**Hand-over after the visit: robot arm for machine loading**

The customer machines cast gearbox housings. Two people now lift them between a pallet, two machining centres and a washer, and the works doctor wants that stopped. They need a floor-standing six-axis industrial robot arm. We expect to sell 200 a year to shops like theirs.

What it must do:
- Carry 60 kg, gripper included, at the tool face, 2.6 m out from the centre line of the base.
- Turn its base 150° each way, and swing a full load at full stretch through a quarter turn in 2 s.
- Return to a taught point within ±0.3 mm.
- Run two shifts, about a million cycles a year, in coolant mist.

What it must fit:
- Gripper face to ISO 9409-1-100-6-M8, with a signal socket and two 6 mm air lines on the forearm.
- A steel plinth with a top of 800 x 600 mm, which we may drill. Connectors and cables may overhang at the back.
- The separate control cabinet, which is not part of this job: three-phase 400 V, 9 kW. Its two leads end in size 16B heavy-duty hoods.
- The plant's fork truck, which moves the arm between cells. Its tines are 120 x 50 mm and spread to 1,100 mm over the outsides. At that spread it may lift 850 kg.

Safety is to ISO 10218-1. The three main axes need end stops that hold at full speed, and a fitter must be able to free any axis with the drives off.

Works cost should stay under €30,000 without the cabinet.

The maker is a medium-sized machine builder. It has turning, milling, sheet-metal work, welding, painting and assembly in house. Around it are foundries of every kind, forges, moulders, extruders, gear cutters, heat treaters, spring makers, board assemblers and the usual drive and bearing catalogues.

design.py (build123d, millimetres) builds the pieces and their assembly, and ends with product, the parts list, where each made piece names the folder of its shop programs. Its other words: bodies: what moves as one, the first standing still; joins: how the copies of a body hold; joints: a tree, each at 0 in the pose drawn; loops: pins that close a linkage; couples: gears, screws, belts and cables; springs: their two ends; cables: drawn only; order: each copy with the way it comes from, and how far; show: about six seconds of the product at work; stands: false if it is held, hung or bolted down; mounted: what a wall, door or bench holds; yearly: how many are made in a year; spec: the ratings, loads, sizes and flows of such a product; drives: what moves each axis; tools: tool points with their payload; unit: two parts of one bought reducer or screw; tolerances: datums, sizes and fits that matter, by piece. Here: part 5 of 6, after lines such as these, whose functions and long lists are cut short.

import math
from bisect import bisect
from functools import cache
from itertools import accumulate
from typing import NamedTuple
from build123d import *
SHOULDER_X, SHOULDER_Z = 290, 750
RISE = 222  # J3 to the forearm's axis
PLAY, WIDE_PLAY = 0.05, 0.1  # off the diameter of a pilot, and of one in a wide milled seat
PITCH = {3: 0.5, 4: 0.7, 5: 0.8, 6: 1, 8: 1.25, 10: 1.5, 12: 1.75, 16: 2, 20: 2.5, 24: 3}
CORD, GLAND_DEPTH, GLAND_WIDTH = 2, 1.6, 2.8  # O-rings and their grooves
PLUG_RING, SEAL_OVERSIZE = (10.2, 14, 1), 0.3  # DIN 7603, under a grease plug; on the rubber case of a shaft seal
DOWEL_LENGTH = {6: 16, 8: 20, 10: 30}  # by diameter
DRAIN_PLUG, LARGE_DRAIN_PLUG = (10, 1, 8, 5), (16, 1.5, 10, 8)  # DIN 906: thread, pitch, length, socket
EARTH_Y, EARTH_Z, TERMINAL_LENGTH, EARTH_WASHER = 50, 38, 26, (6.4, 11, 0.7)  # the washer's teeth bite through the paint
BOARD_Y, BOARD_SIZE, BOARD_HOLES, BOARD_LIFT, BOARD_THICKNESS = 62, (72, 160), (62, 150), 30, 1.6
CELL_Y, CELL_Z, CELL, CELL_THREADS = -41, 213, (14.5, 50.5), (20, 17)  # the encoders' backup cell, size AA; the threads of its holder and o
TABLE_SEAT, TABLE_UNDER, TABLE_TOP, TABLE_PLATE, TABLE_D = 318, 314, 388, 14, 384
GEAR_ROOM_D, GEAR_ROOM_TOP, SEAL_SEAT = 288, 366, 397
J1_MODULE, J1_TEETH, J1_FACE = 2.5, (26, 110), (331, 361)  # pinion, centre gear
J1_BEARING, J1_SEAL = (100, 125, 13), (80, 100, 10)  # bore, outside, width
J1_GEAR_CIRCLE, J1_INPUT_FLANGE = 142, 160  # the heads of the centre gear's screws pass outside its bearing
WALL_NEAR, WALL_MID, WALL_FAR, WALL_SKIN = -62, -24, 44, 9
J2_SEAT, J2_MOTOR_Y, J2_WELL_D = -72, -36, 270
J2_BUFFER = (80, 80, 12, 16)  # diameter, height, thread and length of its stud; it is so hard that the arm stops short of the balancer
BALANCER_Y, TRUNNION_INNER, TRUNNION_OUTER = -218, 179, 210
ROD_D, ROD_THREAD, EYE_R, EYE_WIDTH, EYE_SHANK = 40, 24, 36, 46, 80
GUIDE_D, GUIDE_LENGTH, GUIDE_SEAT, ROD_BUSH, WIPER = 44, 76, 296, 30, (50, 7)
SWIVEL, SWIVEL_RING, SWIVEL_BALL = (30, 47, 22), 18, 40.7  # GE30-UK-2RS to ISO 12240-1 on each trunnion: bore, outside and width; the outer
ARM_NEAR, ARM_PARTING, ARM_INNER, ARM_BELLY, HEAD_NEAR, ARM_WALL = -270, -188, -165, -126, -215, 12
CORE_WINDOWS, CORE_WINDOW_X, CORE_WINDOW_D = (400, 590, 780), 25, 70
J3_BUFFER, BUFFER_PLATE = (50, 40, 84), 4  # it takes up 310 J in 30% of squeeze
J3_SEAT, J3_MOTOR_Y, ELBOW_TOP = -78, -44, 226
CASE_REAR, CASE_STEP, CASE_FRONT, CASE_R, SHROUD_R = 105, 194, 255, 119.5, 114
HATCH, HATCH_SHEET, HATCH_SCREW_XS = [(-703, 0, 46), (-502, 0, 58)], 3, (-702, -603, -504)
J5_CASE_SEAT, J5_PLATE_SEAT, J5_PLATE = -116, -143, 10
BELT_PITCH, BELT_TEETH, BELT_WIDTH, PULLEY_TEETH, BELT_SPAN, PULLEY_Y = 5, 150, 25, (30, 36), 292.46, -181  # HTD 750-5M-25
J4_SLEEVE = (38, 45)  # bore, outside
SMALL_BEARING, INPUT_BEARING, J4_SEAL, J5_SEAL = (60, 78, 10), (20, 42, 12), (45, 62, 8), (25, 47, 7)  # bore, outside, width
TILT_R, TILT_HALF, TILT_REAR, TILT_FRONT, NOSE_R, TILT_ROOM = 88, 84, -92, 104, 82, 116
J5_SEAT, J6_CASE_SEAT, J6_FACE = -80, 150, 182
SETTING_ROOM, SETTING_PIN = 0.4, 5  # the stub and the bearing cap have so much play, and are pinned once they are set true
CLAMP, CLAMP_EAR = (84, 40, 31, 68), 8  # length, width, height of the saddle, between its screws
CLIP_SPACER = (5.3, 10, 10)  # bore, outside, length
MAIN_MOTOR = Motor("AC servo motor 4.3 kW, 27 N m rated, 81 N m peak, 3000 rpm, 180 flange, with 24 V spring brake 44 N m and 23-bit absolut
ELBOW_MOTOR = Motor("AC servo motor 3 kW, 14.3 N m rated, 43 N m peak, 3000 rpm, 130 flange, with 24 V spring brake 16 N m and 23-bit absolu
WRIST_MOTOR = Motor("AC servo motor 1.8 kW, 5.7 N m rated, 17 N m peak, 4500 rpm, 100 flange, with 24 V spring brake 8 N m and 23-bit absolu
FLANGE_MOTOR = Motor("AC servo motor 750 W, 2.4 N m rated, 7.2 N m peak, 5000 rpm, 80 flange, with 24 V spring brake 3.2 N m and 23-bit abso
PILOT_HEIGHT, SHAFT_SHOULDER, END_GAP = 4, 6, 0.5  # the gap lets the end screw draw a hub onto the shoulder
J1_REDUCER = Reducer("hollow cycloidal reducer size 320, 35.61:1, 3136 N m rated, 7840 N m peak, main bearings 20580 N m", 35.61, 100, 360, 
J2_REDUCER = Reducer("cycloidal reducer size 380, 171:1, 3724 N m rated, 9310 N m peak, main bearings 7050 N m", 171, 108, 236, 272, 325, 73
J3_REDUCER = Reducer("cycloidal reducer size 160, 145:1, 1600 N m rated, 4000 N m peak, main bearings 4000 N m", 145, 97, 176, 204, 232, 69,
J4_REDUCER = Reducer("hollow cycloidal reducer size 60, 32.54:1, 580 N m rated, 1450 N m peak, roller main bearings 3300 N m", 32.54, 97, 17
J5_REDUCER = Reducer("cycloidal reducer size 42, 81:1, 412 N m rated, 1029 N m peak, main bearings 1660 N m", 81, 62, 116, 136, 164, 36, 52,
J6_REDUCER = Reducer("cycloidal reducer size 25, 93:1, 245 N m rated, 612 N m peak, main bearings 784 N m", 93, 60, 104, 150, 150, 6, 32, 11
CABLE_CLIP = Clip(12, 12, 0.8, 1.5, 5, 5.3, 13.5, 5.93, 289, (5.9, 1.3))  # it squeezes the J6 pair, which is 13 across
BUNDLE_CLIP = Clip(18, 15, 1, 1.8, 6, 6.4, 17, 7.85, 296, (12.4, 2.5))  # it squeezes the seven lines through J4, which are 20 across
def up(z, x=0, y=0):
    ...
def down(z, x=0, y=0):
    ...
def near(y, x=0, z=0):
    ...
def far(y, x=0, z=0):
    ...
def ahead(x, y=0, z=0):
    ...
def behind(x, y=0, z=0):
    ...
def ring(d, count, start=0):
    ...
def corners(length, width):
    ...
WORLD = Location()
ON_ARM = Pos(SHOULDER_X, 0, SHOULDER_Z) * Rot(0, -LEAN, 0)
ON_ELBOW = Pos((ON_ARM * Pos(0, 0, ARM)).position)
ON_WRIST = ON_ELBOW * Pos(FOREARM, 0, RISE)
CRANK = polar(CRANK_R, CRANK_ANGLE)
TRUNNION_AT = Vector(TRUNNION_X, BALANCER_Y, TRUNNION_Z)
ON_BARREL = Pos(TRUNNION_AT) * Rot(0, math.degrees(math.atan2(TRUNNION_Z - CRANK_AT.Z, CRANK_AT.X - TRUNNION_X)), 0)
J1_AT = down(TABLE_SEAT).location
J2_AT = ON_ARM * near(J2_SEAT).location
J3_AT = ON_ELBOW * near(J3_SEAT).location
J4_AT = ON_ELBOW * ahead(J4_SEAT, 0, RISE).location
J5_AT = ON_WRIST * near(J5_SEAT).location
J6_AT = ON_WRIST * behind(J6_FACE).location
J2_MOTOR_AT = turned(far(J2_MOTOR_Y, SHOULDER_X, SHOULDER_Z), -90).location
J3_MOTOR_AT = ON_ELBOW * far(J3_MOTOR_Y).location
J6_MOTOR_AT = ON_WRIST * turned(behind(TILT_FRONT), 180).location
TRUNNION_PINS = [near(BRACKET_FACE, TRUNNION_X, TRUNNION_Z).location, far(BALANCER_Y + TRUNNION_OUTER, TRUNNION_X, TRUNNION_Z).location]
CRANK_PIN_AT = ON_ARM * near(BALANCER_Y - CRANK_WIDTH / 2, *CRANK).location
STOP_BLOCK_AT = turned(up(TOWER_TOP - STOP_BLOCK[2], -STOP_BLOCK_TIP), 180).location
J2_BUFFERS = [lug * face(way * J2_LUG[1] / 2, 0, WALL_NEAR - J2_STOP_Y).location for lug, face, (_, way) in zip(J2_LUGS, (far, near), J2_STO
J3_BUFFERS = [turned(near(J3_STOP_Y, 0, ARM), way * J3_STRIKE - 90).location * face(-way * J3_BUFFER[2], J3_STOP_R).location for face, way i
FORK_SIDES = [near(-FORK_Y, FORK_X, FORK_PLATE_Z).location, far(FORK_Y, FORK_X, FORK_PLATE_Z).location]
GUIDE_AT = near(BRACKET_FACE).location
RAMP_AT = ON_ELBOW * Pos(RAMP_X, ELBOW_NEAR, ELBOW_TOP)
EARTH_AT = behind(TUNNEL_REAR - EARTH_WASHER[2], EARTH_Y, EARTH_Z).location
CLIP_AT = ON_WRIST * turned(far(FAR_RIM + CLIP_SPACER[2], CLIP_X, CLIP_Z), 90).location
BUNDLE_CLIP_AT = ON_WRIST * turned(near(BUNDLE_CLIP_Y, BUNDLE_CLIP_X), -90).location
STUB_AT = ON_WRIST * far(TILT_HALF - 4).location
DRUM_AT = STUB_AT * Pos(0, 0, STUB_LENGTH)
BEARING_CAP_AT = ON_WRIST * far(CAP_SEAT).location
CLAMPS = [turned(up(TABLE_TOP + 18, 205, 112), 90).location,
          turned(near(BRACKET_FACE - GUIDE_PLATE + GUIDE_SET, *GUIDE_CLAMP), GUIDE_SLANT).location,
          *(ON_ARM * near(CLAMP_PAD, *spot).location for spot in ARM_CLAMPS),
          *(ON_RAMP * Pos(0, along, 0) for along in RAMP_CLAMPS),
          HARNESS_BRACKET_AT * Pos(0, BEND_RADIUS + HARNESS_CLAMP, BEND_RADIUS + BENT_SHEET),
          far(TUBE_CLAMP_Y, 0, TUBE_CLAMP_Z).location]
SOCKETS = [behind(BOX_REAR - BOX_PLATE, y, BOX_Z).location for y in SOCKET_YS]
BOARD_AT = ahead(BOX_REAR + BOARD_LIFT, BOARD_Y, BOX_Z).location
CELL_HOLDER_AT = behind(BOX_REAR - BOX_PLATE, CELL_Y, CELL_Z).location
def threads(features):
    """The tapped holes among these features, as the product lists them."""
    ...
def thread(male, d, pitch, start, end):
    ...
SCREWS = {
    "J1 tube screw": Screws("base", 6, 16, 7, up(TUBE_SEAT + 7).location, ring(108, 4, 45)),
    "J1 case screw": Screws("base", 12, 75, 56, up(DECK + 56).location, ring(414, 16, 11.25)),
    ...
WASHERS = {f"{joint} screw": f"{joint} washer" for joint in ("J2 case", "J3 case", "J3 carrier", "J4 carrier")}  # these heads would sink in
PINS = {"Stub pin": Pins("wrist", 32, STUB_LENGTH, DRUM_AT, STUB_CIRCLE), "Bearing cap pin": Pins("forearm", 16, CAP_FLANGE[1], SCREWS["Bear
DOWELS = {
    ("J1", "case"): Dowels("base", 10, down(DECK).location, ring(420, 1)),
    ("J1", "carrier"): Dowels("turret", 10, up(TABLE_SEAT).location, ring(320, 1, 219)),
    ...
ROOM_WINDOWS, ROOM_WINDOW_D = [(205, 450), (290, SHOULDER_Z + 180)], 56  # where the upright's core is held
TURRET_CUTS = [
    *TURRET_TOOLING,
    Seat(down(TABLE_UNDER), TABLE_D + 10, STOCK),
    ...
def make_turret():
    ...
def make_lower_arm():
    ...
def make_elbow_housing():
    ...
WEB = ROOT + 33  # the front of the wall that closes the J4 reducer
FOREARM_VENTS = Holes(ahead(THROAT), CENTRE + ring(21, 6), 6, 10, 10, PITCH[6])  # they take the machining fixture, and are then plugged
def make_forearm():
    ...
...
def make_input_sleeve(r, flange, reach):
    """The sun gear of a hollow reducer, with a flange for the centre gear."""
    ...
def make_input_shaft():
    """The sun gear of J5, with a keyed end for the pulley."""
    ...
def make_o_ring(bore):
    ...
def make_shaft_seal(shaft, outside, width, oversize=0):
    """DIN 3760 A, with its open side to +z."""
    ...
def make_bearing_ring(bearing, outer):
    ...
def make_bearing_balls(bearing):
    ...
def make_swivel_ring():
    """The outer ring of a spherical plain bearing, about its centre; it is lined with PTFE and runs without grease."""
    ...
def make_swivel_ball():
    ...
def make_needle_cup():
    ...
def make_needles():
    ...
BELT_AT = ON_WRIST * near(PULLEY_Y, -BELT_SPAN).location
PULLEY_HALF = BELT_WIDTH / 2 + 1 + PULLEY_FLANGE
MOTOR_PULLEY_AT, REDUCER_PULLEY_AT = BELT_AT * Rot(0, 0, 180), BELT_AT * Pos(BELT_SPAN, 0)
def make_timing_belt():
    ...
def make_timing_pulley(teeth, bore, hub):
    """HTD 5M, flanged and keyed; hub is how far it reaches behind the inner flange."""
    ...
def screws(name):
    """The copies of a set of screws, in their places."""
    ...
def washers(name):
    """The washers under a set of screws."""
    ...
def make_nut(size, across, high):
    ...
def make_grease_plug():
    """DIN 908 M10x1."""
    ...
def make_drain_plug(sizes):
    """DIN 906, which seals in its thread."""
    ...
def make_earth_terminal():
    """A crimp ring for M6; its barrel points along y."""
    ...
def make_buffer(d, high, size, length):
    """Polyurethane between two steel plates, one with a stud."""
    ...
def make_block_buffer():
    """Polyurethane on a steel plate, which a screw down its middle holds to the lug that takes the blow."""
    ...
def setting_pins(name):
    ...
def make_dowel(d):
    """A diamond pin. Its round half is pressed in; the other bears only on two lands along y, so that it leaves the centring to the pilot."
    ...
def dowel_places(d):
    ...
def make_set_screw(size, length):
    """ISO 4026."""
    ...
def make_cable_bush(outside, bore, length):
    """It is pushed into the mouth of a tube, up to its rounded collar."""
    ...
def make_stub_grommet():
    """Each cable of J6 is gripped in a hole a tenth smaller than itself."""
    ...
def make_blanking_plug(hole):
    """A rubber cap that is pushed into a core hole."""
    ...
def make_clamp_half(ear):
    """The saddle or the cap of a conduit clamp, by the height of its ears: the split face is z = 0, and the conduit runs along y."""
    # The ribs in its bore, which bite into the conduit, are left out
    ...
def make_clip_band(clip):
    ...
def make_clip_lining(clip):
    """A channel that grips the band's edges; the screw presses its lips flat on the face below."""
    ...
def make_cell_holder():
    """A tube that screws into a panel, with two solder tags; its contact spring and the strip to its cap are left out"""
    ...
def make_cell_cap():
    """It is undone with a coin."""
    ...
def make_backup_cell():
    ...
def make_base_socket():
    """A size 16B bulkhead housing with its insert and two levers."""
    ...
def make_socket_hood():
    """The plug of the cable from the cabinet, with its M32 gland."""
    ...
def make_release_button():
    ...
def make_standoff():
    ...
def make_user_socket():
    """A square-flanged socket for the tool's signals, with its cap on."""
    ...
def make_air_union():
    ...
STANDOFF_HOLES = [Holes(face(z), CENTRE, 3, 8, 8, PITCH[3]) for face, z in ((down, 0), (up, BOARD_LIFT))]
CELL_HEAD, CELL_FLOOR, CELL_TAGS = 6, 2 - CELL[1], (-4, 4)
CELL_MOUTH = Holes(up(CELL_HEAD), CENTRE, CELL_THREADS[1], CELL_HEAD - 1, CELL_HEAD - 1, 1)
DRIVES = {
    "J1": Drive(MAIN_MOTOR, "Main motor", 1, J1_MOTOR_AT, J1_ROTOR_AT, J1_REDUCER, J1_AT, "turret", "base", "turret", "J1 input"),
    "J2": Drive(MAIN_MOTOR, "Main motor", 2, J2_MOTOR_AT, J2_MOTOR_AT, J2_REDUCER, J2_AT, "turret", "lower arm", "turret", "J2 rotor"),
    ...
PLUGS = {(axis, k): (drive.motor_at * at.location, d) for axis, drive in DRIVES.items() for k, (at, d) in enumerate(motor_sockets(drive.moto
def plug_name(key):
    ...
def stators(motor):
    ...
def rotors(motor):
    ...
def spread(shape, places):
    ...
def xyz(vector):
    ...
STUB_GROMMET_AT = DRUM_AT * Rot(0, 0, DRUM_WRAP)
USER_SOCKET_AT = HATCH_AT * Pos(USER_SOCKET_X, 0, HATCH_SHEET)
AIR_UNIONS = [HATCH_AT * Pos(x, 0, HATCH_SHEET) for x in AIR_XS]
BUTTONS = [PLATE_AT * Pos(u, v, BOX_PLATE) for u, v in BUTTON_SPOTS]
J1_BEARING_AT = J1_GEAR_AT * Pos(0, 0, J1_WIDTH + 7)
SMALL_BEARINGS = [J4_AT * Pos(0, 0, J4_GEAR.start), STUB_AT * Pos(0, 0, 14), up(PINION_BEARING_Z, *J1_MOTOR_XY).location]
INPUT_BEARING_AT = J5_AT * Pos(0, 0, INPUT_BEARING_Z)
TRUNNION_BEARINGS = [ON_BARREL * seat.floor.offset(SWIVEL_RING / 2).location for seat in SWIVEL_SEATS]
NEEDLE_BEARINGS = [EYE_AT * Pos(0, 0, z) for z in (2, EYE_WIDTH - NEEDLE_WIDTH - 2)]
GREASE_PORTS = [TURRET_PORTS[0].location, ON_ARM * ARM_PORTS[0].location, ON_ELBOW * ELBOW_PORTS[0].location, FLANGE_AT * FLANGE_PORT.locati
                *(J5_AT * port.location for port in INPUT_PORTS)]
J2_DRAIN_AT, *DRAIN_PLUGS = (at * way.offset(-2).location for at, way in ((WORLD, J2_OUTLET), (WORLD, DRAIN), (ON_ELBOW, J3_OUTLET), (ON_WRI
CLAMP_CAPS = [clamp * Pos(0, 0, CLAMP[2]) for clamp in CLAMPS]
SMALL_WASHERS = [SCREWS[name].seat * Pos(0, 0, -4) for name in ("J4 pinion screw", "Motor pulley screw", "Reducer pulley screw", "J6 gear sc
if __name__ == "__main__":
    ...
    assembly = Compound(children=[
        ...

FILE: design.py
        J1_ROTOR_AT * make_j1_pinion(),  # J1 pinion-1
        WORLD * make_turret(),  # Turret-1
        STOP_PIN_AT * make_stop_pin(),  # Stop pin-1
        POINTER_AT * make_j1_pointer(),  # J1 pointer-1
        GUIDE_AT * make_conduit_guide(),  # Conduit guide-1
        ON_BARREL * make_balancer_barrel(),  # Balancer barrel-1
        LID_AT * make_balancer_lid(),  # Balancer lid-1
        PISTON_AT * make_piston(),  # Piston-1
        PISTON_AT * make_piston_rod(),  # Piston rod-1
        EYE_AT * make_rod_eye(),  # Rod eye-1
        ON_BARREL * ahead(SPRING_SEATS["Outer spring"]).location * make_outer_spring(),  # Outer spring-1
        ON_BARREL * ahead(SPRING_SEATS["Inner spring"]).location * make_inner_spring(),  # Inner spring-1
        CRANK_PIN_AT * make_crank_pin(),  # Crank pin-1
        ON_ARM * make_lower_arm(),  # Lower arm-1
        ON_ELBOW * make_elbow_housing(),  # Elbow housing-1
        RAMP_AT * make_conduit_ramp(),  # Conduit ramp-1
        J4_AT * make_j4_centre_gear(),  # J4 centre gear-1
        J4_ROTOR_AT * make_j4_pinion(),  # J4 pinion-1
        J4_AT * make_cable_sleeve(),  # Cable sleeve-1
        ON_WRIST * make_forearm(),  # Forearm-1
        HATCH_AT * make_forearm_hatch(),  # Forearm hatch-1
        BELT_COVER_AT * make_belt_cover(),  # Belt cover-1
        CABLE_COVER_AT * make_cable_cover(),  # Cable cover-1
        MOTOR_PLATE_AT * make_motor_plate(),  # Motor plate-1
        J5_AT * make_input_cap(),  # Input cap-1
        BEARING_CAP_AT * make_bearing_cap(),  # Bearing cap-1
        STUB_AT * make_wrist_stub(),  # Wrist stub-1
        DRUM_AT * make_cable_drum(),  # Cable drum-1
        ON_WRIST * make_tilt_housing(),  # Tilt housing-1
        WRIST_COVER_AT * make_wrist_cover(),  # Wrist cover-1
        ADAPTER_AT * make_j6_adapter(),  # J6 adapter-1
        FLANGE_AT * make_tool_flange(),  # Tool flange-1
        *spread(make_trunnion_pin(), TRUNNION_PINS),  # Trunnion pin
        STOP_BLOCK_AT * make_stop_block(),  # Stop block-1
        *spread(make_stop_pad(), STOP_PADS),  # Stop pad
        *spread(make_fork_plate(), FORK_PLATES),  # Fork plate
        *spread(make_fork_spacer(), FORK_SPACERS),  # Fork spacer
        *spread(make_fork_pocket(), FORK_POCKETS),  # Fork pocket
        *spread(make_zero_mark(), MARKS),  # Zero mark
        *spread(make_gasket("Box gasket"), [BOX_AT * UNDER_COVER, PLATE_AT * UNDER_COVER]),  # Box gasket
        BELT_COVER_AT * UNDER_COVER * make_gasket("Belt cover gasket"),  # Belt cover gasket-1
        CABLE_COVER_AT * UNDER_COVER * make_gasket("Cable cover gasket"),  # Cable cover gasket-1
        HATCH_AT * UNDER_COVER * make_gasket("Hatch gasket"),  # Hatch gasket-1
        WRIST_COVER_AT * UNDER_COVER * make_gasket("Wrist cover gasket"),  # Wrist cover gasket-1
        *spread(make_stator(MAIN_MOTOR), stators(MAIN_MOTOR)),  # Main motor stator
        *spread(make_brake(MAIN_MOTOR), stators(MAIN_MOTOR)),  # Main motor brake
        *spread(make_encoder(MAIN_MOTOR), stators(MAIN_MOTOR)),  # Main motor encoder
        *spread(make_rotor(MAIN_MOTOR), rotors(MAIN_MOTOR)),  # Main motor rotor
        *spread(make_key(MAIN_MOTOR), [at * key_place(MAIN_MOTOR) for at in rotors(MAIN_MOTOR)]),  # Main motor key
        *spread(make_o_ring(motor_ring(MAIN_MOTOR)), [at * gland_place(up(0)) for at in stators(MAIN_MOTOR)]),  # Main motor O-ring
        *spread(make_stator(ELBOW_MOTOR), stators(ELBOW_MOTOR)),  # Elbow motor stator
        *spread(make_brake(ELBOW_MOTOR), stators(ELBOW_MOTOR)),  # Elbow motor brake
        *spread(make_encoder(ELBOW_MOTOR), stators(ELBOW_MOTOR)),  # Elbow motor encoder
        *spread(make_rotor(ELBOW_MOTOR), rotors(ELBOW_MOTOR)),  # Elbow motor rotor
        *spread(make_key(ELBOW_MOTOR), [at * key_place(ELBOW_MOTOR) for at in rotors(ELBOW_MOTOR)]),  # Elbow motor key
        *spread(make_o_ring(motor_ring(ELBOW_MOTOR)), [at * gland_place(up(0)) for at in stators(ELBOW_MOTOR)]),  # Elbow motor O-ring
        *spread(make_stator(WRIST_MOTOR), stators(WRIST_MOTOR)),  # Wrist motor stator
        *spread(make_brake(WRIST_MOTOR), stators(WRIST_MOTOR)),  # Wrist motor brake
        *spread(make_encoder(WRIST_MOTOR), stators(WRIST_MOTOR)),  # Wrist motor encoder
        *spread(make_rotor(WRIST_MOTOR), rotors(WRIST_MOTOR)),  # Wrist motor rotor
        *spread(make_key(WRIST_MOTOR), [at * key_place(WRIST_MOTOR) for at in rotors(WRIST_MOTOR)]),  # Wrist motor key
        *spread(make_stator(FLANGE_MOTOR), stators(FLANGE_MOTOR)),  # Flange motor stator
        *spread(make_brake(FLANGE_MOTOR), stators(FLANGE_MOTOR)),  # Flange motor brake
        *spread(make_encoder(FLANGE_MOTOR), stators(FLANGE_MOTOR)),  # Flange motor encoder
        *spread(make_rotor(FLANGE_MOTOR), rotors(FLANGE_MOTOR)),  # Flange motor rotor
        *spread(make_key(FLANGE_MOTOR), [at * key_place(FLANGE_MOTOR) for at in rotors(FLANGE_MOTOR)]),  # Flange motor key
        *spread(make_motor_plug(23), [at for at, d in PLUGS.values() if d == 23]),  # Motor plug M23
        *spread(make_motor_plug(17), [at for at, d in PLUGS.values() if d == 17]),  # Motor plug M17
        J1_AT * make_reducer_case(J1_REDUCER),  # J1 reducer case-1
        J1_AT * make_reducer_carrier(J1_REDUCER),  # J1 reducer carrier-1
        *spread(make_cycloid_disc(J1_REDUCER), [J1_AT * at for at in disc_places(J1_REDUCER)]),  # J1 reducer disc
        *spread(make_reducer_crank(J1_REDUCER), [J1_AT * Pos(spot) for spot in ring(J1_REDUCER.cranks, 3)]),  # J1 reducer crank
        *spread(make_main_bearing(J1_REDUCER), [J1_AT * Pos(0, 0, z) for z in ball_rows(J1_REDUCER)]),  # J1 reducer bearing
        J1_AT * Pos(0, 0, CASE_FROM) * make_shaft_seal(*reducer_seal(J1_REDUCER)),  # J1 reducer seal-1
        J1_AT * make_input_sleeve(J1_REDUCER, J1_INPUT_FLANGE, J1_FACE[0] - TABLE_SEAT),  # J1 reducer input-1
        J1_AT * gland_place(up(0)) * make_o_ring(J1_REDUCER.rings[0]),  # J1 carrier O-ring-1
        J1_AT * gland_place(down(J1_REDUCER.flange_to)) * make_o_ring(J1_REDUCER.rings[1]),  # J1 case O-ring-1
        J2_AT * make_reducer_case(J2_REDUCER),  # J2 reducer case-1
        J2_AT * make_reducer_carrier(J2_REDUCER),  # J2 reducer carrier-1
        *spread(make_cycloid_disc(J2_REDUCER), [J2_AT * at for at in disc_places(J2_REDUCER)]),  # J2 reducer disc
        *spread(make_reducer_crank(J2_REDUCER), [J2_AT * Pos(spot) for spot in ring(J2_REDUCER.cranks, 3)]),  # J2 reducer crank
        *spread(make_main_bearing(J2_REDUCER), [J2_AT * Pos(0, 0, z) for z in ball_rows(J2_REDUCER)]),  # J2 reducer bearing
        J2_AT * Pos(0, 0, CASE_FROM) * make_shaft_seal(*reducer_seal(J2_REDUCER)),  # J2 reducer seal-1
        J2_MOTOR_AT * make_input_gear(J2_REDUCER, MAIN_MOTOR, J2_SEAT - J2_MOTOR_Y),  # J2 reducer input-1
        J2_AT * gland_place(up(0)) * make_o_ring(J2_REDUCER.rings[0]),  # J2 carrier O-ring-1
        J2_AT * gland_place(down(J2_REDUCER.flange_to)) * make_o_ring(J2_REDUCER.rings[1]),  # J2 case O-ring-1
        J3_AT * make_reducer_case(J3_REDUCER),  # J3 reducer case-1
        J3_AT * make_reducer_carrier(J3_REDUCER),  # J3 reducer carrier-1
        *spread(make_cycloid_disc(J3_REDUCER), [J3_AT * at for at in disc_places(J3_REDUCER)]),  # J3 reducer disc
        *spread(make_reducer_crank(J3_REDUCER), [J3_AT * Pos(spot) for spot in ring(J3_REDUCER.cranks, 3)]),  # J3 reducer crank
        *spread(make_main_bearing(J3_REDUCER), [J3_AT * Pos(0, 0, z) for z in ball_rows(J3_REDUCER)]),  # J3 reducer bearing
        J3_AT * Pos(0, 0, CASE_FROM) * make_shaft_seal(*reducer_seal(J3_REDUCER)),  # J3 reducer seal-1
        J3_MOTOR_AT * make_input_gear(J3_REDUCER, ELBOW_MOTOR, J3_SEAT - J3_MOTOR_Y),  # J3 reducer input-1
        J3_AT * gland_place(up(0)) * make_o_ring(J3_REDUCER.rings[0]),  # J3 carrier O-ring-1
        J3_AT * gland_place(down(J3_REDUCER.flange_to)) * make_o_ring(J3_REDUCER.rings[1]),  # J3 case O-ring-1
        J4_AT * make_reducer_case(J4_REDUCER),  # J4 reducer case-1
        J4_AT * make_reducer_carrier(J4_REDUCER),  # J4 reducer carrier-1
        *spread(make_cycloid_disc(J4_REDUCER), [J4_AT * at for at in disc_places(J4_REDUCER)]),  # J4 reducer disc
        *spread(make_reducer_crank(J4_REDUCER), [J4_AT * Pos(spot) for spot in ring(J4_REDUCER.cranks, 3)]),  # J4 reducer crank
        *spread(make_roller_bearing(J4_REDUCER), [J4_AT * face(z).location for face, z in zip((up, down), ball_rows(J4_REDUCER))]),  # J4 reducer bearing
        J4_AT * Pos(0, 0, CASE_FROM) * make_shaft_seal(*reducer_seal(J4_REDUCER)),  # J4 reducer seal-1
        J4_AT * make_input_sleeve(J4_REDUCER, 92, 10),  # J4 reducer input-1
        J4_AT * gland_place(up(0)) * make_o_ring(J4_REDUCER.rings[0]),  # J4 carrier O-ring-1
        J4_AT * gland_place(down(J4_REDUCER.flange_to)) * make_o_ring(J4_REDUCER.rings[1]),  # J4 case O-ring-1
        J5_AT * make_reducer_case(J5_REDUCER),  # J5 reducer case-1
        J5_AT * make_reducer_carrier(J5_REDUCER),  # J5 reducer carrier-1
        *spread(make_cycloid_disc(J5_REDUCER), [J5_AT * at for at in disc_places(J5_REDUCER)]),  # J5 reducer disc
        *spread(make_reducer_crank(J5_REDUCER), [J5_AT * Pos(spot) for spot in ring(J5_REDUCER.cranks, 3)]),  # J5 reducer crank
        *spread(make_main_bearing(J5_REDUCER), [J5_AT * Pos(0, 0, z) for z in ball_rows(J5_REDUCER)]),  # J5 reducer bearing
        J5_AT * Pos(0, 0, CASE_FROM) * make_shaft_seal(*reducer_seal(J5_REDUCER)),  # J5 reducer seal-1
        J5_AT * make_input_shaft(),  # J5 reducer input-1
        J5_AT * gland_place(up(0)) * make_o_ring(J5_REDUCER.rings[0]),  # J5 carrier O-ring-1
        J5_AT * gland_place(down(J5_REDUCER.flange_to)) * make_o_ring(J5_REDUCER.rings[1]),  # J5 case O-ring-1

        J6_AT * make_reducer_case(J6_REDUCER),  # J6 reducer case-1
        J6_AT * make_reducer_carrier(J6_REDUCER),  # J6 reducer carrier-1
        *spread(make_cycloid_disc(J6_REDUCER), [J6_AT * at for at in disc_places(J6_REDUCER)]),  # J6 reducer disc
        *spread(make_reducer_crank(J6_REDUCER), [J6_AT * Pos(spot) for spot in ring(J6_REDUCER.cranks, 3)]),  # J6 reducer crank
        *spread(make_main_bearing(J6_REDUCER), [J6_AT * Pos(0, 0, z) for z in ball_rows(J6_REDUCER)]),  # J6 reducer bearing
        J6_AT * Pos(0, 0, CASE_FROM) * make_shaft_seal(*reducer_seal(J6_REDUCER)),  # J6 reducer seal-1
        J6_MOTOR_AT * make_input_gear(J6_REDUCER, FLANGE_MOTOR, J6_FACE - TILT_FRONT),  # J6 reducer input-1
        J6_AT * gland_place(up(0)) * make_o_ring(J6_REDUCER.rings[0]),  # J6 carrier O-ring-1
        J6_AT * gland_place(down(J6_REDUCER.flange_to)) * make_o_ring(J6_REDUCER.rings[1]),  # J6 case O-ring-1
        Pos(0, 0, sum(CABLE_TUBE.grooves[0][1:]) / 2) * make_o_ring(CABLE_TUBE.grooves[0][0]),  # Tube O-ring-1
        J4_AT * Pos(0, 0, sum(CABLE_SLEEVE.grooves[0][1:]) / 2) * make_o_ring(CABLE_SLEEVE.grooves[0][0]),  # Sleeve O-ring-1
        down(SEAL_SEAT).location * make_shaft_seal(*J1_SEAL, SEAL_OVERSIZE),  # J1 tube seal-1
        ON_ELBOW * ahead(CASE_REAR, 0, RISE).location * make_shaft_seal(*J4_SEAL, SEAL_OVERSIZE),  # J4 sleeve seal-1
        J5_AT * down(INPUT_BEARING_Z).location * make_shaft_seal(*J5_SEAL, SEAL_OVERSIZE),  # J5 input seal-1
        WIPER_AT * make_shaft_seal(ROD_D, *WIPER, SEAL_OVERSIZE),  # Rod wiper-1
        *spread(make_rod_bush(), ROD_BUSHES),  # Rod bush
        *spread(make_cable_bush(J4_SLEEVE[0] + PLAY, 33, 16), [J4_AT * down(CABLE_SLEEVE.start).location, ON_WRIST * ahead(WEB).location]),  # Sleeve edge bush
        STUB_GROMMET_AT * make_stub_grommet(),  # Stub grommet-1
        *spread(make_bearing_ring(J1_BEARING, True), [J1_BEARING_AT]),  # J1 gear bearing outer ring
        *spread(make_bearing_ring(J1_BEARING, False), [J1_BEARING_AT]),  # J1 gear bearing inner ring
        *spread(make_bearing_balls(J1_BEARING), [J1_BEARING_AT]),  # J1 gear bearing balls
        *spread(make_bearing_ring(SMALL_BEARING, True), SMALL_BEARINGS),  # Small bearing outer ring
        *spread(make_bearing_ring(SMALL_BEARING, False), SMALL_BEARINGS),  # Small bearing inner ring
        *spread(make_bearing_balls(SMALL_BEARING), SMALL_BEARINGS),  # Small bearing balls
        INPUT_BEARING_AT * make_washer(27.1, *INPUT_BEARING[1:]),  # Input bearing outer ring-1
        INPUT_BEARING_AT * make_washer(INPUT_BEARING[0], 27, INPUT_BEARING[2]),  # Input bearing inner ring-1
        *spread(make_swivel_ring(), TRUNNION_BEARINGS),  # Trunnion bearing outer ring
        *spread(make_swivel_ball(), TRUNNION_BEARINGS),  # Trunnion bearing inner ring
        *spread(make_needle_cup(), NEEDLE_BEARINGS),  # Needle bearing cup
        *spread(make_needles(), NEEDLE_BEARINGS),  # Needle bearing needles
        BELT_AT * make_timing_belt(),  # Timing belt-1
        MOTOR_PULLEY_AT * make_timing_pulley(PULLEY_TEETH[0], WRIST_MOTOR.shaft, J5_PLATE_SEAT - SHAFT_SHOULDER - PULLEY_Y - PULLEY_HALF),  # Motor pulley-1
        REDUCER_PULLEY_AT * make_timing_pulley(PULLEY_TEETH[1], INPUT_BEARING[0], J5_SEAT - INPUT_BEARING_Z - INPUT_BEARING[2] - PULLEY_Y - PULLEY_HALF),  # Reducer pulley-1
        J5_AT * INPUT_KEY_AT * make_key(FLANGE_MOTOR._replace(key=PULLEY_KEY)),  # Pulley key-1
        SCREWS["J1 pinion screw"].seat * Pos(0, 0, -5) * make_washer(13, 42, 5),  # Large end washer-1
        *spread(make_washer(6.6, 26, 4), SMALL_WASHERS),  # Small end washer
        PISTON_AT * Pos(0, 0, NUT_SEAT - NUT_HEIGHT) * make_nut(ROD_THREAD, 36, NUT_HEIGHT),  # Piston nut, thread lock-1
        *spread(make_grease_plug(), [port * Pos(0, 0, PLUG_RING[2]) for port in GREASE_PORTS]),  # Grease plug
        *spread(make_washer(*PLUG_RING), GREASE_PORTS),  # Plug sealing ring
        *spread(make_blanking_plug(ROOM_WINDOW_D), [far(WALL_FAR, *spot).location for spot in ROOM_WINDOWS]),  # Turret blanking plug
        *spread(make_blanking_plug(CORE_WINDOW_D), [ON_ARM * far(ARM_BELLY, CORE_WINDOW_X, z).location for z in CORE_WINDOWS]),  # Arm blanking plug
        *spread(make_drain_plug(DRAIN_PLUG), DRAIN_PLUGS),  # Drain plug
        J2_DRAIN_AT * make_drain_plug(LARGE_DRAIN_PLUG),  # Large drain plug-1
        *spread(make_set_screw(FOREARM_VENTS.d, 8), [ON_WRIST * FOREARM_VENTS.top.location * Pos(spot) for spot in FOREARM_VENTS.spots]),  # Throat plug, thread lock
        *spread(make_dowel(10), dowel_places(10)),  # Large dowel
        *spread(make_dowel(8), dowel_places(8)),  # Medium dowel
        *spread(make_dowel(6), dowel_places(6)),  # Small dowel
        EARTH_AT * make_earth_terminal(),  # Earth terminal-1
        EARTH_AT * Pos(0, 0, -EARTH_WASHER[2]) * make_washer(*EARTH_WASHER),  # Earth washer-1
        *setting_pins("Stub pin"),  # Stub pin
        *setting_pins("Bearing cap pin"),  # Bearing cap pin
        *washers("J2 case screw"),  # J2 case washer
        *washers("J3 case screw"),  # J3 case washer
        *washers("J3 carrier screw"),  # J3 carrier washer
        *washers("J4 carrier screw"),  # J4 carrier washer
        *spread(make_buffer(*J2_BUFFER), J2_BUFFERS),  # J2 buffer
        *spread(make_block_buffer(), [ON_ARM * at for at in J3_BUFFERS]),  # J3 buffer
        CLIP_AT * make_clip_band(CABLE_CLIP),  # Cable clip-1
        CLIP_AT * make_clip_lining(CABLE_CLIP),  # Cable clip lining-1
        CLIP_AT * Pos(CABLE_CLIP.reach, 0, -CLIP_SPACER[2]) * make_washer(*CLIP_SPACER),  # Clip spacer-1
        BUNDLE_CLIP_AT * make_clip_band(BUNDLE_CLIP),  # Bundle clip-1
        BUNDLE_CLIP_AT * make_clip_lining(BUNDLE_CLIP),  # Bundle clip lining-1
        CELL_HOLDER_AT * make_cell_holder(),  # Cell holder-1
        CELL_HOLDER_AT * make_cell_cap(),  # Cell holder cap-1
        CELL_HOLDER_AT * Pos(0, 0, CELL_FLOOR) * make_backup_cell(),  # Backup cell-1
        *spread(make_clamp_half(CLAMP[2]), [cap * Rot(180, 0, 0) for cap in CLAMP_CAPS]),  # Clamp saddle
        *spread(make_clamp_half(CLAMP_EAR), CLAMP_CAPS),  # Clamp cap
        *spread(make_base_socket(), SOCKETS),  # Base socket
        *spread(make_socket_hood(), SOCKETS),  # Socket hood
        *spread(make_release_button(), BUTTONS),  # Release button
        *spread(make_standoff(), [BOARD_AT * Pos(u, v, -BOARD_LIFT) for u, v in corners(*BOARD_HOLES)]),  # Standoff
        USER_SOCKET_AT * make_user_socket(),  # User socket-1
        *spread(make_air_union(), AIR_UNIONS),  # Air union
        *spread(make_nut(14, 21, 7), [at * Pos(0, 0, -HATCH_SHEET - 7) for at in AIR_UNIONS]),  # Union nut
        *screws("J1 tube screw"),  # J1 tube screw, thread lock
        *screws("J1 case screw"),  # J1 case screw
        *screws("J1 stop screw"),  # J1 stop screw
        *screws("Box screw"),  # Box screw
        *screws("Bracket screw"),  # Bracket screw
        *screws("Base clamp screw"),  # Base clamp screw
        *screws("Earth screw"),  # Earth screw
        *screws("Power socket screw"),  # Power socket screw
        *screws("Signal socket screw"),  # Signal socket screw
        *screws("Board screw"),  # Board screw, thread lock
        *screws("Standoff screw"),  # Standoff screw
        *screws("Guard screw"),  # Guard screw
        *screws("J1 gear screw"),  # J1 gear screw
        *screws("J1 carrier screw"),  # J1 carrier screw, thread lock
        *screws("J1 motor screw"),  # J1 motor screw
        *screws("J1 pinion screw"),  # J1 pinion screw, thread lock
        *screws("J2 carrier screw"),  # J2 carrier screw, thread lock
        *screws("J2 motor screw"),  # J2 motor screw
        *screws("J2 gear screw"),  # J2 gear screw, thread lock
        *screws("Near trunnion screw"),  # Near trunnion screw, thread lock
        *screws("Far trunnion screw"),  # Far trunnion screw, thread lock
        *screws("Near fork screw"),  # Near fork screw
        *screws("Far fork screw"),  # Far fork screw
        *screws("Guide screw"),  # Guide screw
        *screws("Pointer screw"),  # Pointer screw, thread lock
        *screws("Turret clamp screw"),  # Turret clamp screw
        *screws("Tube clamp screw"),  # Tube clamp screw
        *screws("Guide clamp screw"),  # Guide clamp screw
        *screws("Lid screw"),  # Lid screw
        *screws("J2 case screw"),  # J2 case screw, thread lock
        *screws("J3 case screw"),  # J3 case screw, thread lock
        *screws("Crank screw"),  # Crank screw, thread lock
        *screws("Front buffer screw"),  # Front buffer screw, thread lock
        *screws("Rear buffer screw"),  # Rear buffer screw, thread lock
        *screws("Lower clamp screw"),  # Lower clamp screw
        *screws("Upper clamp screw"),  # Upper clamp screw
        *screws("J3 carrier screw"),  # J3 carrier screw, thread lock
        *screws("J3 motor screw"),  # J3 motor screw
        *screws("J3 gear screw"),  # J3 gear screw, thread lock
        *screws("Ramp screw"),  # Ramp screw, thread lock
        *screws("Ramp clamp screw"),  # Ramp clamp screw
        *screws("End clamp screw"),  # End clamp screw
        *screws("J4 carrier screw"),  # J4 carrier screw, thread lock
        *screws("J4 motor screw"),  # J4 motor screw
        *screws("J4 pinion screw"),  # J4 pinion screw, thread lock
        *screws("J4 gear screw"),  # J4 gear screw
        *screws("J4 case screw"),  # J4 case screw
        *screws("J4 sleeve screw"),  # J4 sleeve screw, thread lock
        *screws("J5 case screw"),  # J5 case screw
        *screws("J5 motor screw"),  # J5 motor screw
        *screws("Motor plate screw"),  # Motor plate screw
        *screws("Motor pulley screw"),  # Motor pulley screw, thread lock
        *screws("Reducer pulley screw"),  # Reducer pulley screw, thread lock
        *screws("Bearing cap screw"),  # Bearing cap screw, thread lock
        *screws("Belt cover screw"),  # Belt cover screw
        *screws("Cable cover screw"),  # Cable cover screw
        *screws("Clip screw"),  # Clip screw, thread lock
        *screws("Bundle clip screw"),  # Bundle clip screw, thread lock
        *screws("Hatch screw"),  # Hatch screw, thread lock
        *screws("User socket screw"),  # User socket screw
        *screws("J5 carrier screw"),  # J5 carrier screw, thread lock
        *screws("Stub screw"),  # Stub screw
        *screws("Drum screw"),  # Drum screw, thread lock
        *screws("J6 case screw"),  # J6 case screw
        *screws("J6 motor screw"),  # J6 motor screw, thread lock
        *screws("Wrist cover screw"),  # Wrist cover screw, thread lock
        *screws("J6 gear screw"),  # J6 gear screw, thread lock
        *screws("Flange screw"),  # Flange screw, thread lock
    ])


# ================================================================ Product
BLUE, BLACK = "#2d8ce6 paint", "black paint"
DUCTILE, CAST_ALLOY, STEEL, GEAR_STEEL, ALLOY_STEEL = "ductile iron", "aluminium A356", "mild steel S235", "case-hardening steel 16MnCr5", "alloy steel 42CrMo4"
MADE = {
    "Base": ("cast iron", BLACK), "Connector box": (CAST_ALLOY, BLACK), "Connector plate": (STEEL, BLACK), "Brake board": ("FR4", "green plastic"), "Cable tube": ("steel C45", "bright steel"),
    "J1 centre gear": (GEAR_STEEL, "bright steel"), "J1 pinion": (GEAR_STEEL, "bright steel"), "Turret": (DUCTILE, BLUE), "Stop pin": (ALLOY_STEEL, BLUE), "Stop block": ("steel C45", BLACK),
    "Stop pad": ("rubber NBR", "black rubber"), "J1 pointer": ("stainless steel 304", "stainless steel"), "Zero mark": ("stainless steel 304", "blackened steel"), "Conduit guide": (STEEL, BLACK),
    "Fork plate": (STEEL, BLACK), "Fork pocket": (STEEL, BLACK), "Balancer barrel": (DUCTILE, BLACK), "Balancer lid": (DUCTILE, BLACK), "Button guard": ("aluminium 6061-T6", BLACK),
    "Piston": ("steel C45", "blackened steel"), "Piston rod": (ALLOY_STEEL, "chrome"), "Rod eye": ("steel C45", BLUE), "Outer spring": ("spring steel", "blackened steel"),
    "Inner spring": ("spring steel", "blackened steel"), "Trunnion pin": (GEAR_STEEL, BLUE), "Crank pin": (GEAR_STEEL, BLUE), "Lower arm": (CAST_ALLOY, BLUE), "Elbow housing": (CAST_ALLOY, BLUE),
    "Conduit ramp": (STEEL, BLACK), "J4 centre gear": (GEAR_STEEL, "bright steel"), "J4 pinion": (GEAR_STEEL, "bright steel"), "Cable sleeve": ("steel C45", "bright steel"), "Forearm": (CAST_ALLOY, BLUE),
    "Forearm hatch": ("aluminium 6061-T6", BLACK), "Belt cover": (CAST_ALLOY, BLACK), "Cable cover": (CAST_ALLOY, BLACK), "Motor plate": (STEEL, "blackened steel"), "Input cap": ("aluminium 6061-T6", "aluminium"),
    "Bearing cap": ("aluminium 6061-T6", "aluminium"), "Wrist stub": ("steel C45", "bright steel"), "Tilt housing": (CAST_ALLOY, BLUE), "Wrist cover": (STEEL, BLUE),
    "J6 adapter": ("aluminium 6061-T6", BLUE), "Tool flange": (ALLOY_STEEL, BLUE), "Harness bracket": (STEEL, BLACK), "Fork spacer": (STEEL, BLACK), "Cable drum": ("PA12", "black plastic"),
    **{name: ("rubber NBR", "black rubber") for name in GASKETS},
}
PLANNED_THREADS = {"Turret": threads(f for f in TURRET_CUTS if f[2:3] == (20,)), "Stop pin": STOP_PIN_THREADS, "Piston rod": ROD_THREADS, "Rod eye": threads(EYE_CUTS)}
PAINTED_SCREWS = ("J2 case screw", "J3 case screw", "Near trunnion screw", "Far trunnion screw", "Crank screw", "J4 case screw", "J6 case screw")  # painted with their link
LOCKED_SCREWS = ("J1 pinion screw", "J2 gear screw", "J3 gear screw", "J4 pinion screw", "Motor pulley screw", "Reducer pulley screw", "J6 gear screw", "Near trunnion screw", "Far trunnion screw", "Crank screw",
                 "Bearing cap screw", "Board screw", "Ramp screw", "Hatch screw", "Wrist cover screw", "Pointer screw", "Clip screw", "Bundle clip screw", "Drum screw", "Front buffer screw", "Rear buffer screw",
                 "J1 carrier screw", "J2 carrier screw", "J3 carrier screw", "J4 carrier screw", "Flange screw", "J2 case screw", "J3 case screw",
                 "J1 tube screw", "J4 sleeve screw", "J5 carrier screw", "J6 motor screw")  # in the last four it also seals a thread that opens into the grease
CASE_FINISH = {"J1": BLACK, "J2": BLUE, "J3": BLUE, "J4": BLUE, "J5": "bright steel", "J6": BLUE}


def title(name):
    return f"{name}, thread lock" if name in LOCKED_SCREWS else name


def bought(name, material, finish, grams, tapped=()):
    return {"bought": name, "material": material, "finish": finish, "grams": round(grams, 1)} | ({"threads": list(tapped)} if tapped else {})


def motor_pieces(name, motor):
    sockets, side = socket_threads(motor_sockets(motor)), int(motor.square > 100)
    width, high, length = motor.key
    return {f"{name} stator": bought(motor.name, "aluminium, electrical steel and copper", BLACK, 0.6 * motor.grams, sockets[:side]),
            f"{name} rotor": bought(motor.name, "steel and magnets", "bright steel", 0.22 * motor.grams, threads(shaft_end(motor))),
            f"{name} brake": bought(motor.name, "steel and copper", BLACK, 0.15 * motor.grams), f"{name} encoder": bought(motor.name, "aluminium", BLACK, 0.03 * motor.grams, sockets[side:]),
            f"{name} key": bought(f"parallel key DIN6885 A {width} x {high} x {length}, steel C45", "steel C45", "bright steel", 0.0075 * width * high * length),
            **({f"{name} O-ring": o_ring(motor_ring(motor))} if side else {})}


def reducer_pieces(axis, r):
    part = lambda share, finish="bright steel", holes=(): bought(r.name, "bearing steel", finish, share * r.grams, threads(holes))
    rolling = 0.0057 * r.rollers[0] * r.rollers[1] ** 3 if r.rollers else 0.08 * stack(r).ball ** 3
    return {f"{axis} reducer case": part(0.36, CASE_FINISH[axis], CASE_HOLES[r]), f"{axis} reducer carrier": part(0.38, holes=CARRIER_HOLES[r]), f"{axis} reducer disc": part(0.07),
            f"{axis} reducer crank": part(0.025), f"{axis} reducer bearing": part((rolling + 0.08 * r.carrier) / r.grams), f"{axis} reducer seal": bought(r.name, "rubber NBR", "black rubber", 0.002 * r.grams),
            f"{axis} reducer input": part(0.022, holes=SLEEVE_HOLES.get(r, INPUT_SHAFT_HOLES if r == J5_REDUCER else ())),
            f"{axis} carrier O-ring": o_ring(r.rings[0]), f"{axis} case O-ring": o_ring(r.rings[1])}


def bearing_pieces(name, bearing, load, grams):
    unit = "thin section bearing {} x {} x {}, radial, clearance C3, sealed and greased, {} kN".format(*bearing, load)
    return {f"{name} outer ring": bought(unit, "bearing steel", "ground steel", 0.47 * grams), f"{name} inner ring": bought(unit, "bearing steel", "ground steel", 0.41 * grams),
            f"{name} balls": bought(unit, "steel balls in a brass cage", "brass", 0.12 * grams)}


def clip_pieces(name, clip):
    unit = f"P-clip {clip.bore} mm, band {clip.width} wide, rubber-lined steel, M{clip.screw}"
    return {name: bought(unit, "zinc steel", "zinc steel", clip.grams[0]), f"{name} lining": bought(unit, "rubber", "black rubber", clip.grams[1]) | {"flexible": True}}


def o_ring(bore):
    return {"bought": f"ORING {bore:g}x{CORD}"}


NEEDLE_BEARING, BASE_CONNECTOR = "needle roller bearing HK4020-2RS, 40 x 47 x 20, sealed and greased, 43 kN static", "heavy-duty connector size 16B with modular insert, 500 V 40 A, housing and hood with M32 gland"
TRUNNION_BEARING = "spherical plain bearing GE30-UK-2RS, {} x {} x {}, steel on PTFE, sealed, 65 kN".format(*SWIVEL)
CELL_HOLDER = "panel battery holder for one AA cell, M20x1, with a sealed screw cap, spring contact and solder tags"
DOWEL_NAMES = {10: "Large dowel", 8: "Medium dowel", 6: "Small dowel"}
PIECES = {
    **{name: {"folder": name.lower().replace(" ", "_"), "material": material, "finish": finish} | ({"threads": PLANNED_THREADS[name]} if name in PLANNED_THREADS else {}) for name, (material, finish) in MADE.items()},
    **{name: piece for drive in DRIVES.values() for name, piece in motor_pieces(drive.motor_name, drive.motor).items()},
    **{name: piece for axis, drive in DRIVES.items() for name, piece in reducer_pieces(axis, drive.reducer).items()},
    **{title(name): {"bought": f"ISO4762 M{s.size}x{s.length}", "finish": BLUE if name in PAINTED_SCREWS else "blackened steel"} for name, s in SCREWS.items()},
    **bearing_pieces("J1 gear bearing", J1_BEARING, 18.3, 310), **bearing_pieces("Small bearing", SMALL_BEARING, 11.4, 103),
    "Input bearing outer ring": {"bought": "BEARING 6004"}, "Input bearing inner ring": {"bought": "BEARING 6004"},  # 2RS, greased for life
    "Trunnion bearing outer ring": bought(TRUNNION_BEARING, "steel lined with PTFE", "ground steel", 76), "Trunnion bearing inner ring": bought(TRUNNION_BEARING, "bearing steel, hard-chromed", "chrome", 81),
    "Needle bearing cup": bought(NEEDLE_BEARING, "case-hardened sheet steel", "bright steel", 28), "Needle bearing needles": bought(NEEDLE_BEARING, "bearing steel 100Cr6 needles in a steel cage", "bright steel", 23),
    "J1 tube seal": bought("rotary shaft seal 80 x 100 x 10, type A, nbr", "rubber", "black rubber", 62), "J4 sleeve seal": bought("rotary shaft seal 45 x 62 x 8, type A, nbr", "rubber", "black rubber", 25),
    "J5 input seal": bought("rotary shaft seal 25 x 47 x 7, type A, nbr", "rubber", "black rubber", 17),
    "Rod wiper": bought("rod wiper 40 x 50 x 7, NBR on a steel case", "rubber", "black rubber", 9), "Rod bush": bought("wrapped composite bush 40 x 44 x 30", "steel lined with bronze and PTFE", "tin", 58),
    "Sleeve edge bush": bought("push-in insulating bush for a 38 mm tube, polyamide", "PA6", "black plastic", 7),
    "Stub grommet": bought("slit strain-relief grommet for a 30 mm hole and two cables of 6 and 7 mm, EPDM", "rubber EPDM", "black rubber", 17),
    **clip_pieces("Cable clip", CABLE_CLIP), **clip_pieces("Bundle clip", BUNDLE_CLIP),
    "Clip spacer": bought("aluminium round spacer M5 x 10, plain, outside 10", "aluminium", "aluminium", 1.5),
    "Cell holder": bought(CELL_HOLDER, "PA6", "black plastic", 10, [thread(True, CELL_THREADS[0], 1, 0, -8), *threads([CELL_MOUTH])]),
    "Cell holder cap": bought(CELL_HOLDER, "PA6", "black plastic", 3, [thread(True, CELL_THREADS[1], 1, CELL_HEAD, CELL_FLOOR + CELL[1])]),
    "Backup cell": bought("primary cell ER14505, size AA, 3.6 V 2.4 Ah", "steel can", "white plastic", 18),
    **{name: bought(f"diamond locating pin {d} x {DOWEL_LENGTH[d]}, shank m6, head f7", "hardened steel, 60 HRC", "ground steel", 0.0052 * d * d * DOWEL_LENGTH[d]) for d, name in DOWEL_NAMES.items()},
    **{washer: {"bought": f"ISO7089 M{SCREWS[name].size}", "finish": BLUE if name in PAINTED_SCREWS else "blackened steel"} for name, washer in WASHERS.items()},  # 300 HV
    **{name: {"bought": f"ISO2338 {SETTING_PIN}x{pins.length}"} for name, pins in PINS.items()}, "Throat plug, thread lock": {"bought": "ISO4026 M6x8"},
    "Tube O-ring": o_ring(CABLE_TUBE.grooves[0][0]), "Sleeve O-ring": o_ring(CABLE_SLEEVE.grooves[0][0]),
    "Timing belt": bought(f"timing belt HTD 5M, 5 mm pitch, {BELT_WIDTH} wide, endless, {BELT_PITCH * BELT_TEETH} long, {BELT_TEETH} teeth", "rubber", "black rubber", 64) | {"flexible": True},
    "Motor pulley": bought(f"timing pulley HTD 5M, {PULLEY_TEETH[0]} teeth, {BELT_WIDTH} mm belt, bore 19, keyway", "steel C45", "blackened steel", 330),
    "Reducer pulley": bought(f"timing pulley HTD 5M, {PULLEY_TEETH[1]} teeth, {BELT_WIDTH} mm belt, bore 20, keyway", "steel C45", "blackened steel", 490),
    "Pulley key": bought("parallel key DIN6885 A 6 x 6 x 20, steel C45", "steel C45", "bright steel", 5.3),
    "Large end washer": bought("shaft-end washer 13 x 42 x 5", "steel C45", "blackened steel", 49), "Small end washer": bought("shaft-end washer 6.6 x 26 x 4", "steel C45", "blackened steel", 16),
    "Piston nut, thread lock": {"bought": f"ISO4032 M{ROD_THREAD}"}, "Union nut": {"bought": "ISO4035 M14x1"},
    "Grease plug": bought("screw plug DIN908 M10x1, steel, hexagon socket 5", STEEL, "zinc steel", 7.3, [thread(True, 10, 1, -1.5, -8)]),

    "Plug sealing ring": bought("flat sealing ring DIN 7603 10 x 14 x 1, copper, for M10", "copper, annealed", "copper", 0.6),
    "Drain plug": bought("taper screw plug DIN906 M10x1, steel, hexagon socket 5", STEEL, "zinc steel", 3.8, [thread(True, 10, 1, 0, -8)]),
    "Large drain plug": bought("taper screw plug DIN906 M16x1.5, steel, hexagon socket 8", STEEL, "zinc steel", 12, [thread(True, 16, 1.5, 0, -10)]),
    "Earth terminal": bought("earth lug, a tinned crimp ring for an M6 screw and 6 mm2 wire", "copper", "tin", 2.1),
    "Earth washer": bought("contact washer with outer teeth, 6.4 x 11 x 0.7, for an M6 earth screw", "spring steel", "zinc steel", 0.4),
    "Turret blanking plug": bought(f"blanking plug for a {ROOM_WINDOW_D} mm hole, EPDM", "rubber EPDM", "black rubber", 19),
    "Arm blanking plug": bought(f"blanking plug for a {CORE_WINDOW_D} mm hole, EPDM", "rubber EPDM", "black rubber", 28),
    "J2 buffer": bought("stop buffer {} x {}, polyurethane 65 Shore D between steel plates, stud M{} x {}".format(*J2_BUFFER), "steel and polyurethane", "#2d8ce6 plastic", 700,
                        [thread(True, J2_BUFFER[2], PITCH[J2_BUFFER[2]], 0, -J2_BUFFER[3])]),
    "J3 buffer": bought("stop buffer {} x {} x {}, polyurethane 92 Shore A on a steel plate, for an M8 screw".format(*J3_BUFFER), "steel and polyurethane", "#2d8ce6 plastic", 235),
    "Clamp saddle": bought("saddle of a conduit clamp for 46 mm, polyamide", "PA6", "black plastic", 70), "Clamp cap": bought("cap of a conduit clamp for 46 mm, polyamide", "PA6", "black plastic", 28),
    "Base socket": bought(BASE_CONNECTOR, "die-cast aluminium", "#a9a8a2 paint", 290), "Socket hood": bought(BASE_CONNECTOR, "die-cast aluminium", "#a9a8a2 paint", 380),
    "Release button": bought("brake release push button, M12x1, momentary, 24 V 2 A", "stainless steel", "stainless steel", 9, [thread(True, 12, 1, 0, -14)]),
    "Standoff": bought(f"hexagon standoff M3 x {BOARD_LIFT}, female-female, 5.5 across flats, brass", "brass", "brass", 5.9, threads(STANDOFF_HOLES)),
    "User socket": bought("circular panel socket, 12 pins, 60 V 2 A, square flange 36, with cap", "aluminium", "dark grey paint", 45),
    "Air union": bought("bulkhead push-in union for 6 mm air tube, M14x1, 10 bar", "brass", "nickel", 28, [thread(True, 14, 1, 0, -12)]),
    "Motor plug M23": bought("angled servo plug M23, 630 V 30 A, keyed", "zinc", "nickel", 130, [thread(False, 23, 1, 1, SOCKET_HEIGHT)]),
    "Motor plug M17": bought("angled servo plug M17, 630 V 14 A, keyed", "zinc", "nickel", 55, [thread(False, 17, 1, 1, SOCKET_HEIGHT)]),
}


def copies(name, *numbers):
    """Copies of a piece by their numbers; with none, the first, or all of a set of screws."""
    return [f"{title(name)}-{k}" for k in numbers or range(1, len(SCREWS[name].spots) + 1 if name in SCREWS else 2)]


def ones(*names):
    return [f"{name}-1" for name in names]


def of_motor(axis, *parts):
    return [f"{DRIVES[axis].motor_name} {part}-{DRIVES[axis].number}" for part in parts if f"{DRIVES[axis].motor_name} {part}" in PIECES]


def case_parts(axis):
    return ones(f"{axis} reducer case", f"{axis} reducer seal") + copies(f"{axis} reducer bearing", 1, 2)


def carrier_parts(axis):
    return ones(f"{axis} reducer carrier") + copies(f"{axis} reducer disc", 1, 2) + copies(f"{axis} reducer crank", 1, 2, 3)


def bearing_parts(name, number=1, parts=("outer ring", "balls", "inner ring")):
    return [f"{name} {part}-{number}" for part in parts if f"{name} {part}" in PIECES]


def needles(*numbers):
    return copies("Needle bearing cup", *numbers) + copies("Needle bearing needles", *numbers)


def dowels(joint):
    """The copies of the pins at one side of a reducer."""
    d = DOWELS[joint].d
    owners = [key for key, pins in DOWELS.items() if pins.d == d for _ in pins.spots]
    return [f"{DOWEL_NAMES[d]}-{k}" for k, key in enumerate(owners, 1) if key == joint]


def washers_of(name):
    return copies(WASHERS[name], *range(1, len(SCREWS[name].spots) + 1))


def grease_plugs(*numbers):
    return copies("Grease plug", *numbers) + copies("Plug sealing ring", *numbers)


def halves(*clamps):
    return [f"Clamp {half}-{k + 1}" for k in clamps for half in ("saddle", "cap")]


OUTER, INNER = ("outer ring", "balls"), ("inner ring",)
THROAT_PLUGS = copies("Throat plug, thread lock", *range(1, len(FOREARM_VENTS.spots) + 1))
BODIES = {
    "base": [],
    "turret": ones("Turret", "Stop pin", "J1 pointer", "Conduit guide", "J1 tube seal") + grease_plugs(1) + copies("J2 buffer", 1, 2) + copies("Fork plate", 1, 2, 3, 4) + copies("Fork spacer", 1, 2, 3, 4)
    + copies("Fork pocket", 1, 2) + copies("Trunnion pin", 1, 2) + copies("Turret blanking plug", 1, 2) + halves(0, 1, 7) + bearing_parts("J1 gear bearing", 1, OUTER)
    + bearing_parts("Small bearing", 3, OUTER) + ones("Large drain plug") + copies("Zero mark", 2) + copies("Trunnion bearing inner ring", 1, 2),
    "barrel": ones("Balancer barrel", "Balancer lid", "Rod wiper", "Outer spring", "Inner spring") + copies("Rod bush", 1, 2) + copies("Trunnion bearing outer ring", 1, 2),
    "rod": ones("Piston", "Piston rod", "Rod eye", "Piston nut, thread lock") + needles(1, 2),
    "lower arm": ones("Lower arm", "Crank pin") + copies("J3 buffer", 1, 2) + grease_plugs(2, 5) + copies("Arm blanking plug", 1, 2, 3) + halves(2, 3),
    "elbow": ones("Elbow housing", "Conduit ramp", "J4 sleeve seal") + grease_plugs(3) + halves(4, 5)
    + bearing_parts("Small bearing", 1, OUTER) + copies("Drain plug", 2) + copies("Zero mark", 3, 4),
    "forearm": ones("Forearm", "Cable sleeve", "Sleeve O-ring", "Forearm hatch", "Belt cover", "Cable cover", "Motor plate", "Input cap", "Bearing cap", "Timing belt", "User socket", "Input bearing outer ring")
    + ones("J5 input seal", "Belt cover gasket", "Cable cover gasket", "Hatch gasket", "Cable clip", "Cable clip lining", "Clip spacer", "Bundle clip", "Bundle clip lining") + THROAT_PLUGS + copies("Drain plug", 3)
    + copies("Sleeve edge bush", 1, 2) + grease_plugs(6, 7) + copies("Air union", 1, 2) + copies("Union nut", 1, 2) + bearing_parts("Small bearing", 2, OUTER),
    "wrist": ones("Tilt housing", "Wrist stub", "Wrist cover", "Wrist cover gasket", "Stub grommet", "Cable drum", "J6 adapter") + copies("Zero mark", 5, 6) + copies("Drain plug", 4) + bearing_parts("Small bearing", 2, INNER),
    "flange": ones("Tool flange") + grease_plugs(4),
    "J1 input": ones("J1 centre gear") + bearing_parts("J1 gear bearing", 1, INNER),
    "J4 input": ones("J4 centre gear") + bearing_parts("Small bearing", 1, INNER),
    "J5 input": ones("Reducer pulley", "Pulley key", "Input bearing inner ring") + copies("Small end washer", 3),
    "J1 rotor": ones("J1 pinion", "Large end washer") + bearing_parts("Small bearing", 3, INNER), "J2 rotor": [], "J3 rotor": [], "J4 rotor": ones("J4 pinion", "Small end washer"),
    "J5 rotor": ones("Motor pulley") + copies("Small end washer", 2), "J6 rotor": copies("Small end washer", 4),
}
for axis, drive in DRIVES.items():
    BODIES[drive.stator] += of_motor(axis, "stator", "brake", "encoder", "O-ring") + [plug_name((axis, k)) for k in (0, 1)]
    BODIES[f"{axis} rotor"] += of_motor(axis, "rotor", "key")
    BODIES[drive.case] += case_parts(axis) + ones(f"{axis} case O-ring")
    BODIES[drive.carrier] += carrier_parts(axis) + ones(f"{axis} carrier O-ring")
    BODIES[drive.input] += ones(f"{axis} reducer input")
for name, screw_set in SCREWS.items():
    BODIES[screw_set.body] += copies(name) + (washers_of(name) if name in WASHERS else [])
for name, pins in PINS.items():
    BODIES[pins.body] += copies(name, 1, 2)
for joint, pins in DOWELS.items():
    BODIES[pins.body] += dowels(joint)


def normal(at):
    return xyz(Plane(at).z_dir)


def hinge(name, on, moves, at, limits=None, way=1):
    return {"name": name, "type": "hinge", "on": on, "moves": moves, "at": xyz(at.position), "axis": xyz(Plane(at).z_dir * way)} | ({"range": limits} if limits else {})


def pin_distance(lean):
    """From the trunnions to the crank pin, with the lower arm so far back."""
    return ((Pos(SHOULDER_X, 0, SHOULDER_Z) * Rot(0, -lean, 0) * Pos(CRANK[0], BALANCER_Y, CRANK[1])).position - TRUNNION_AT).length


def put(names, at, travel):
    """A step: the copies come in along the z axis of a frame, from its + side."""
    return {"put": names, "from": normal(at), "travel": travel}


def drive_in(*names):
    return [put(copies(name), SCREWS[name].seat, SCREWS[name].length + 2) for name in names]


def drive_on_washers(name, depth):
    """The washers of a set, and then its screws, down holes so deep."""
    return [put(washers_of(name), SCREWS[name].seat, depth), put(copies(name), SCREWS[name].seat, depth + SCREWS[name].length)]


def shut_ports(*numbers):
    return [put(copies(name, k), GREASE_PORTS[k - 1], 25) for k in numbers for name in ("Plug sealing ring", "Grease plug")]


def group(name, first, *steps):
    return {"group": name, "steps": [{"put": first}, *steps]}


def back(at):
    return at * Rot(180, 0, 0)


def sealed_reducer(axis):
    """A reducer as it is sold, with its dowels pressed in and its O-rings laid in."""
    at = DRIVES[axis].at
    return group(f"{axis} reducer", case_parts(axis) + carrier_parts(axis) + ones(f"{axis} reducer input"),
                 *(put(dowels((axis, side)), DOWELS[axis, side].face, 20) for side in ("case", "carrier")),
                 put(ones(f"{axis} carrier O-ring"), back(at), 40), put(ones(f"{axis} case O-ring"), at, 80))


def keyed_motor(axis, *steps):
    drive = DRIVES[axis]
    o_rings = [put(of_motor(axis, "O-ring"), back(drive.motor_at), drive.motor.reach + 5)] * (drive.motor.square > 100)
    return group(f"{axis} motor", of_motor(axis, "stator", "rotor", "brake", "encoder"), *o_rings, put(of_motor(axis, "key"), drive.rotor_at * key_place(drive.motor), 10), *steps)


def plug_in(axis):
    return [put([plug_name((axis, k))], PLUGS[axis, k][0], SOCKET_HEIGHT + 2) for k in (0, 1)]


def glue_pads(*numbers):
    return [put(copies("Stop pad", k), STOP_PADS[k - 1], 10) for k in numbers]


def mark_and_plug(marks, plug):
    return [*(put(copies("Zero mark", k), MARKS[k - 1], 10) for k in marks), put(copies("Drain plug", plug), DRAIN_PLUGS[plug - 1], 14)]


def fit_clamp(k, name):
    return [put([half], CLAMPS[k], 40) for half in halves(k)] + drive_in(name)


def weld_fork_pocket(k, name):
    parts = [put(copies(part, 2 * k + 1, 2 * k + 2), back(FORK_SIDES[k]), 20) for part in ("Fork spacer", "Fork plate")]
    return [group(f"fork pocket {k + 1}", copies("Fork pocket", k + 1), *parts), put([f"@fork pocket {k + 1}"], FORK_SIDES[k], 40), *drive_in(name)]


ALONG_BARREL, NEAR_SIDE, FAR_SIDE, FRONT, REAR = ON_BARREL * ahead(0).location, near(0).location, far(0).location, ahead(0).location, behind(0).location
ORDER = [
    # Base, with its connectors. The hoods belong to the cabinet's cables, and are plugged in on site
    {"put": ones("Base")},
    group("cable tube", ones("Cable tube"), put(ones("Tube O-ring"), back(WORLD), 15)), put(["@cable tube"], WORLD, 80), *drive_in("J1 tube screw"),
    group("stop", ones("Stop block"), *glue_pads(1, 2)), put(["@stop"], WORLD, 30), *drive_in("J1 stop screw"), *mark_and_plug([1], 1),
    group("connector plate", ones("Connector plate"), put(copies("Release button", *range(1, 7)), REAR, 30), put(ones("Button guard"), REAR, 10), *drive_in("Guard screw"),
          put(copies("Standoff", 1, 2, 3, 4), FRONT, 10), *drive_in("Standoff screw"),
          put(ones("Brake board"), FRONT, 10), *drive_in("Board screw"), *(put(copies("Base socket", k) + copies("Socket hood", k), REAR, 30) for k in (1, 2)), *drive_in("Power socket screw", "Signal socket screw")),
    group("harness bracket", ones("Harness bracket"), *fit_clamp(6, "Base clamp screw")), put(["@harness bracket"], REAR, 100), put(ones("Earth washer"), REAR, 10), put(ones("Earth terminal"), REAR, 10),
    *drive_in("Bracket screw", "Earth screw"),
    put(copies("Box gasket", 1), REAR, 20), put(ones("Connector box"), REAR, 20), put(copies("Box gasket", 2), REAR, 20), put(["@connector plate"], REAR, 60), *drive_in("Box screw"),
    put(ones("Cell holder"), REAR, 70), put(ones("Backup cell"), REAR, 60), put(ones("Cell holder cap"), REAR, 10),  # the cell is changed from outside, with the power on
    # J1. The stop pin is set with thread lock.
    sealed_reducer("J1"), put(["@J1 reducer"], WORLD, 220), *drive_in("J1 case screw"),
    group("J1 centre gear", ones("J1 centre gear"), put(bearing_parts("J1 gear bearing"), WORLD, 50)), put(["@J1 centre gear"], WORLD, 90), *drive_in("J1 gear screw"),
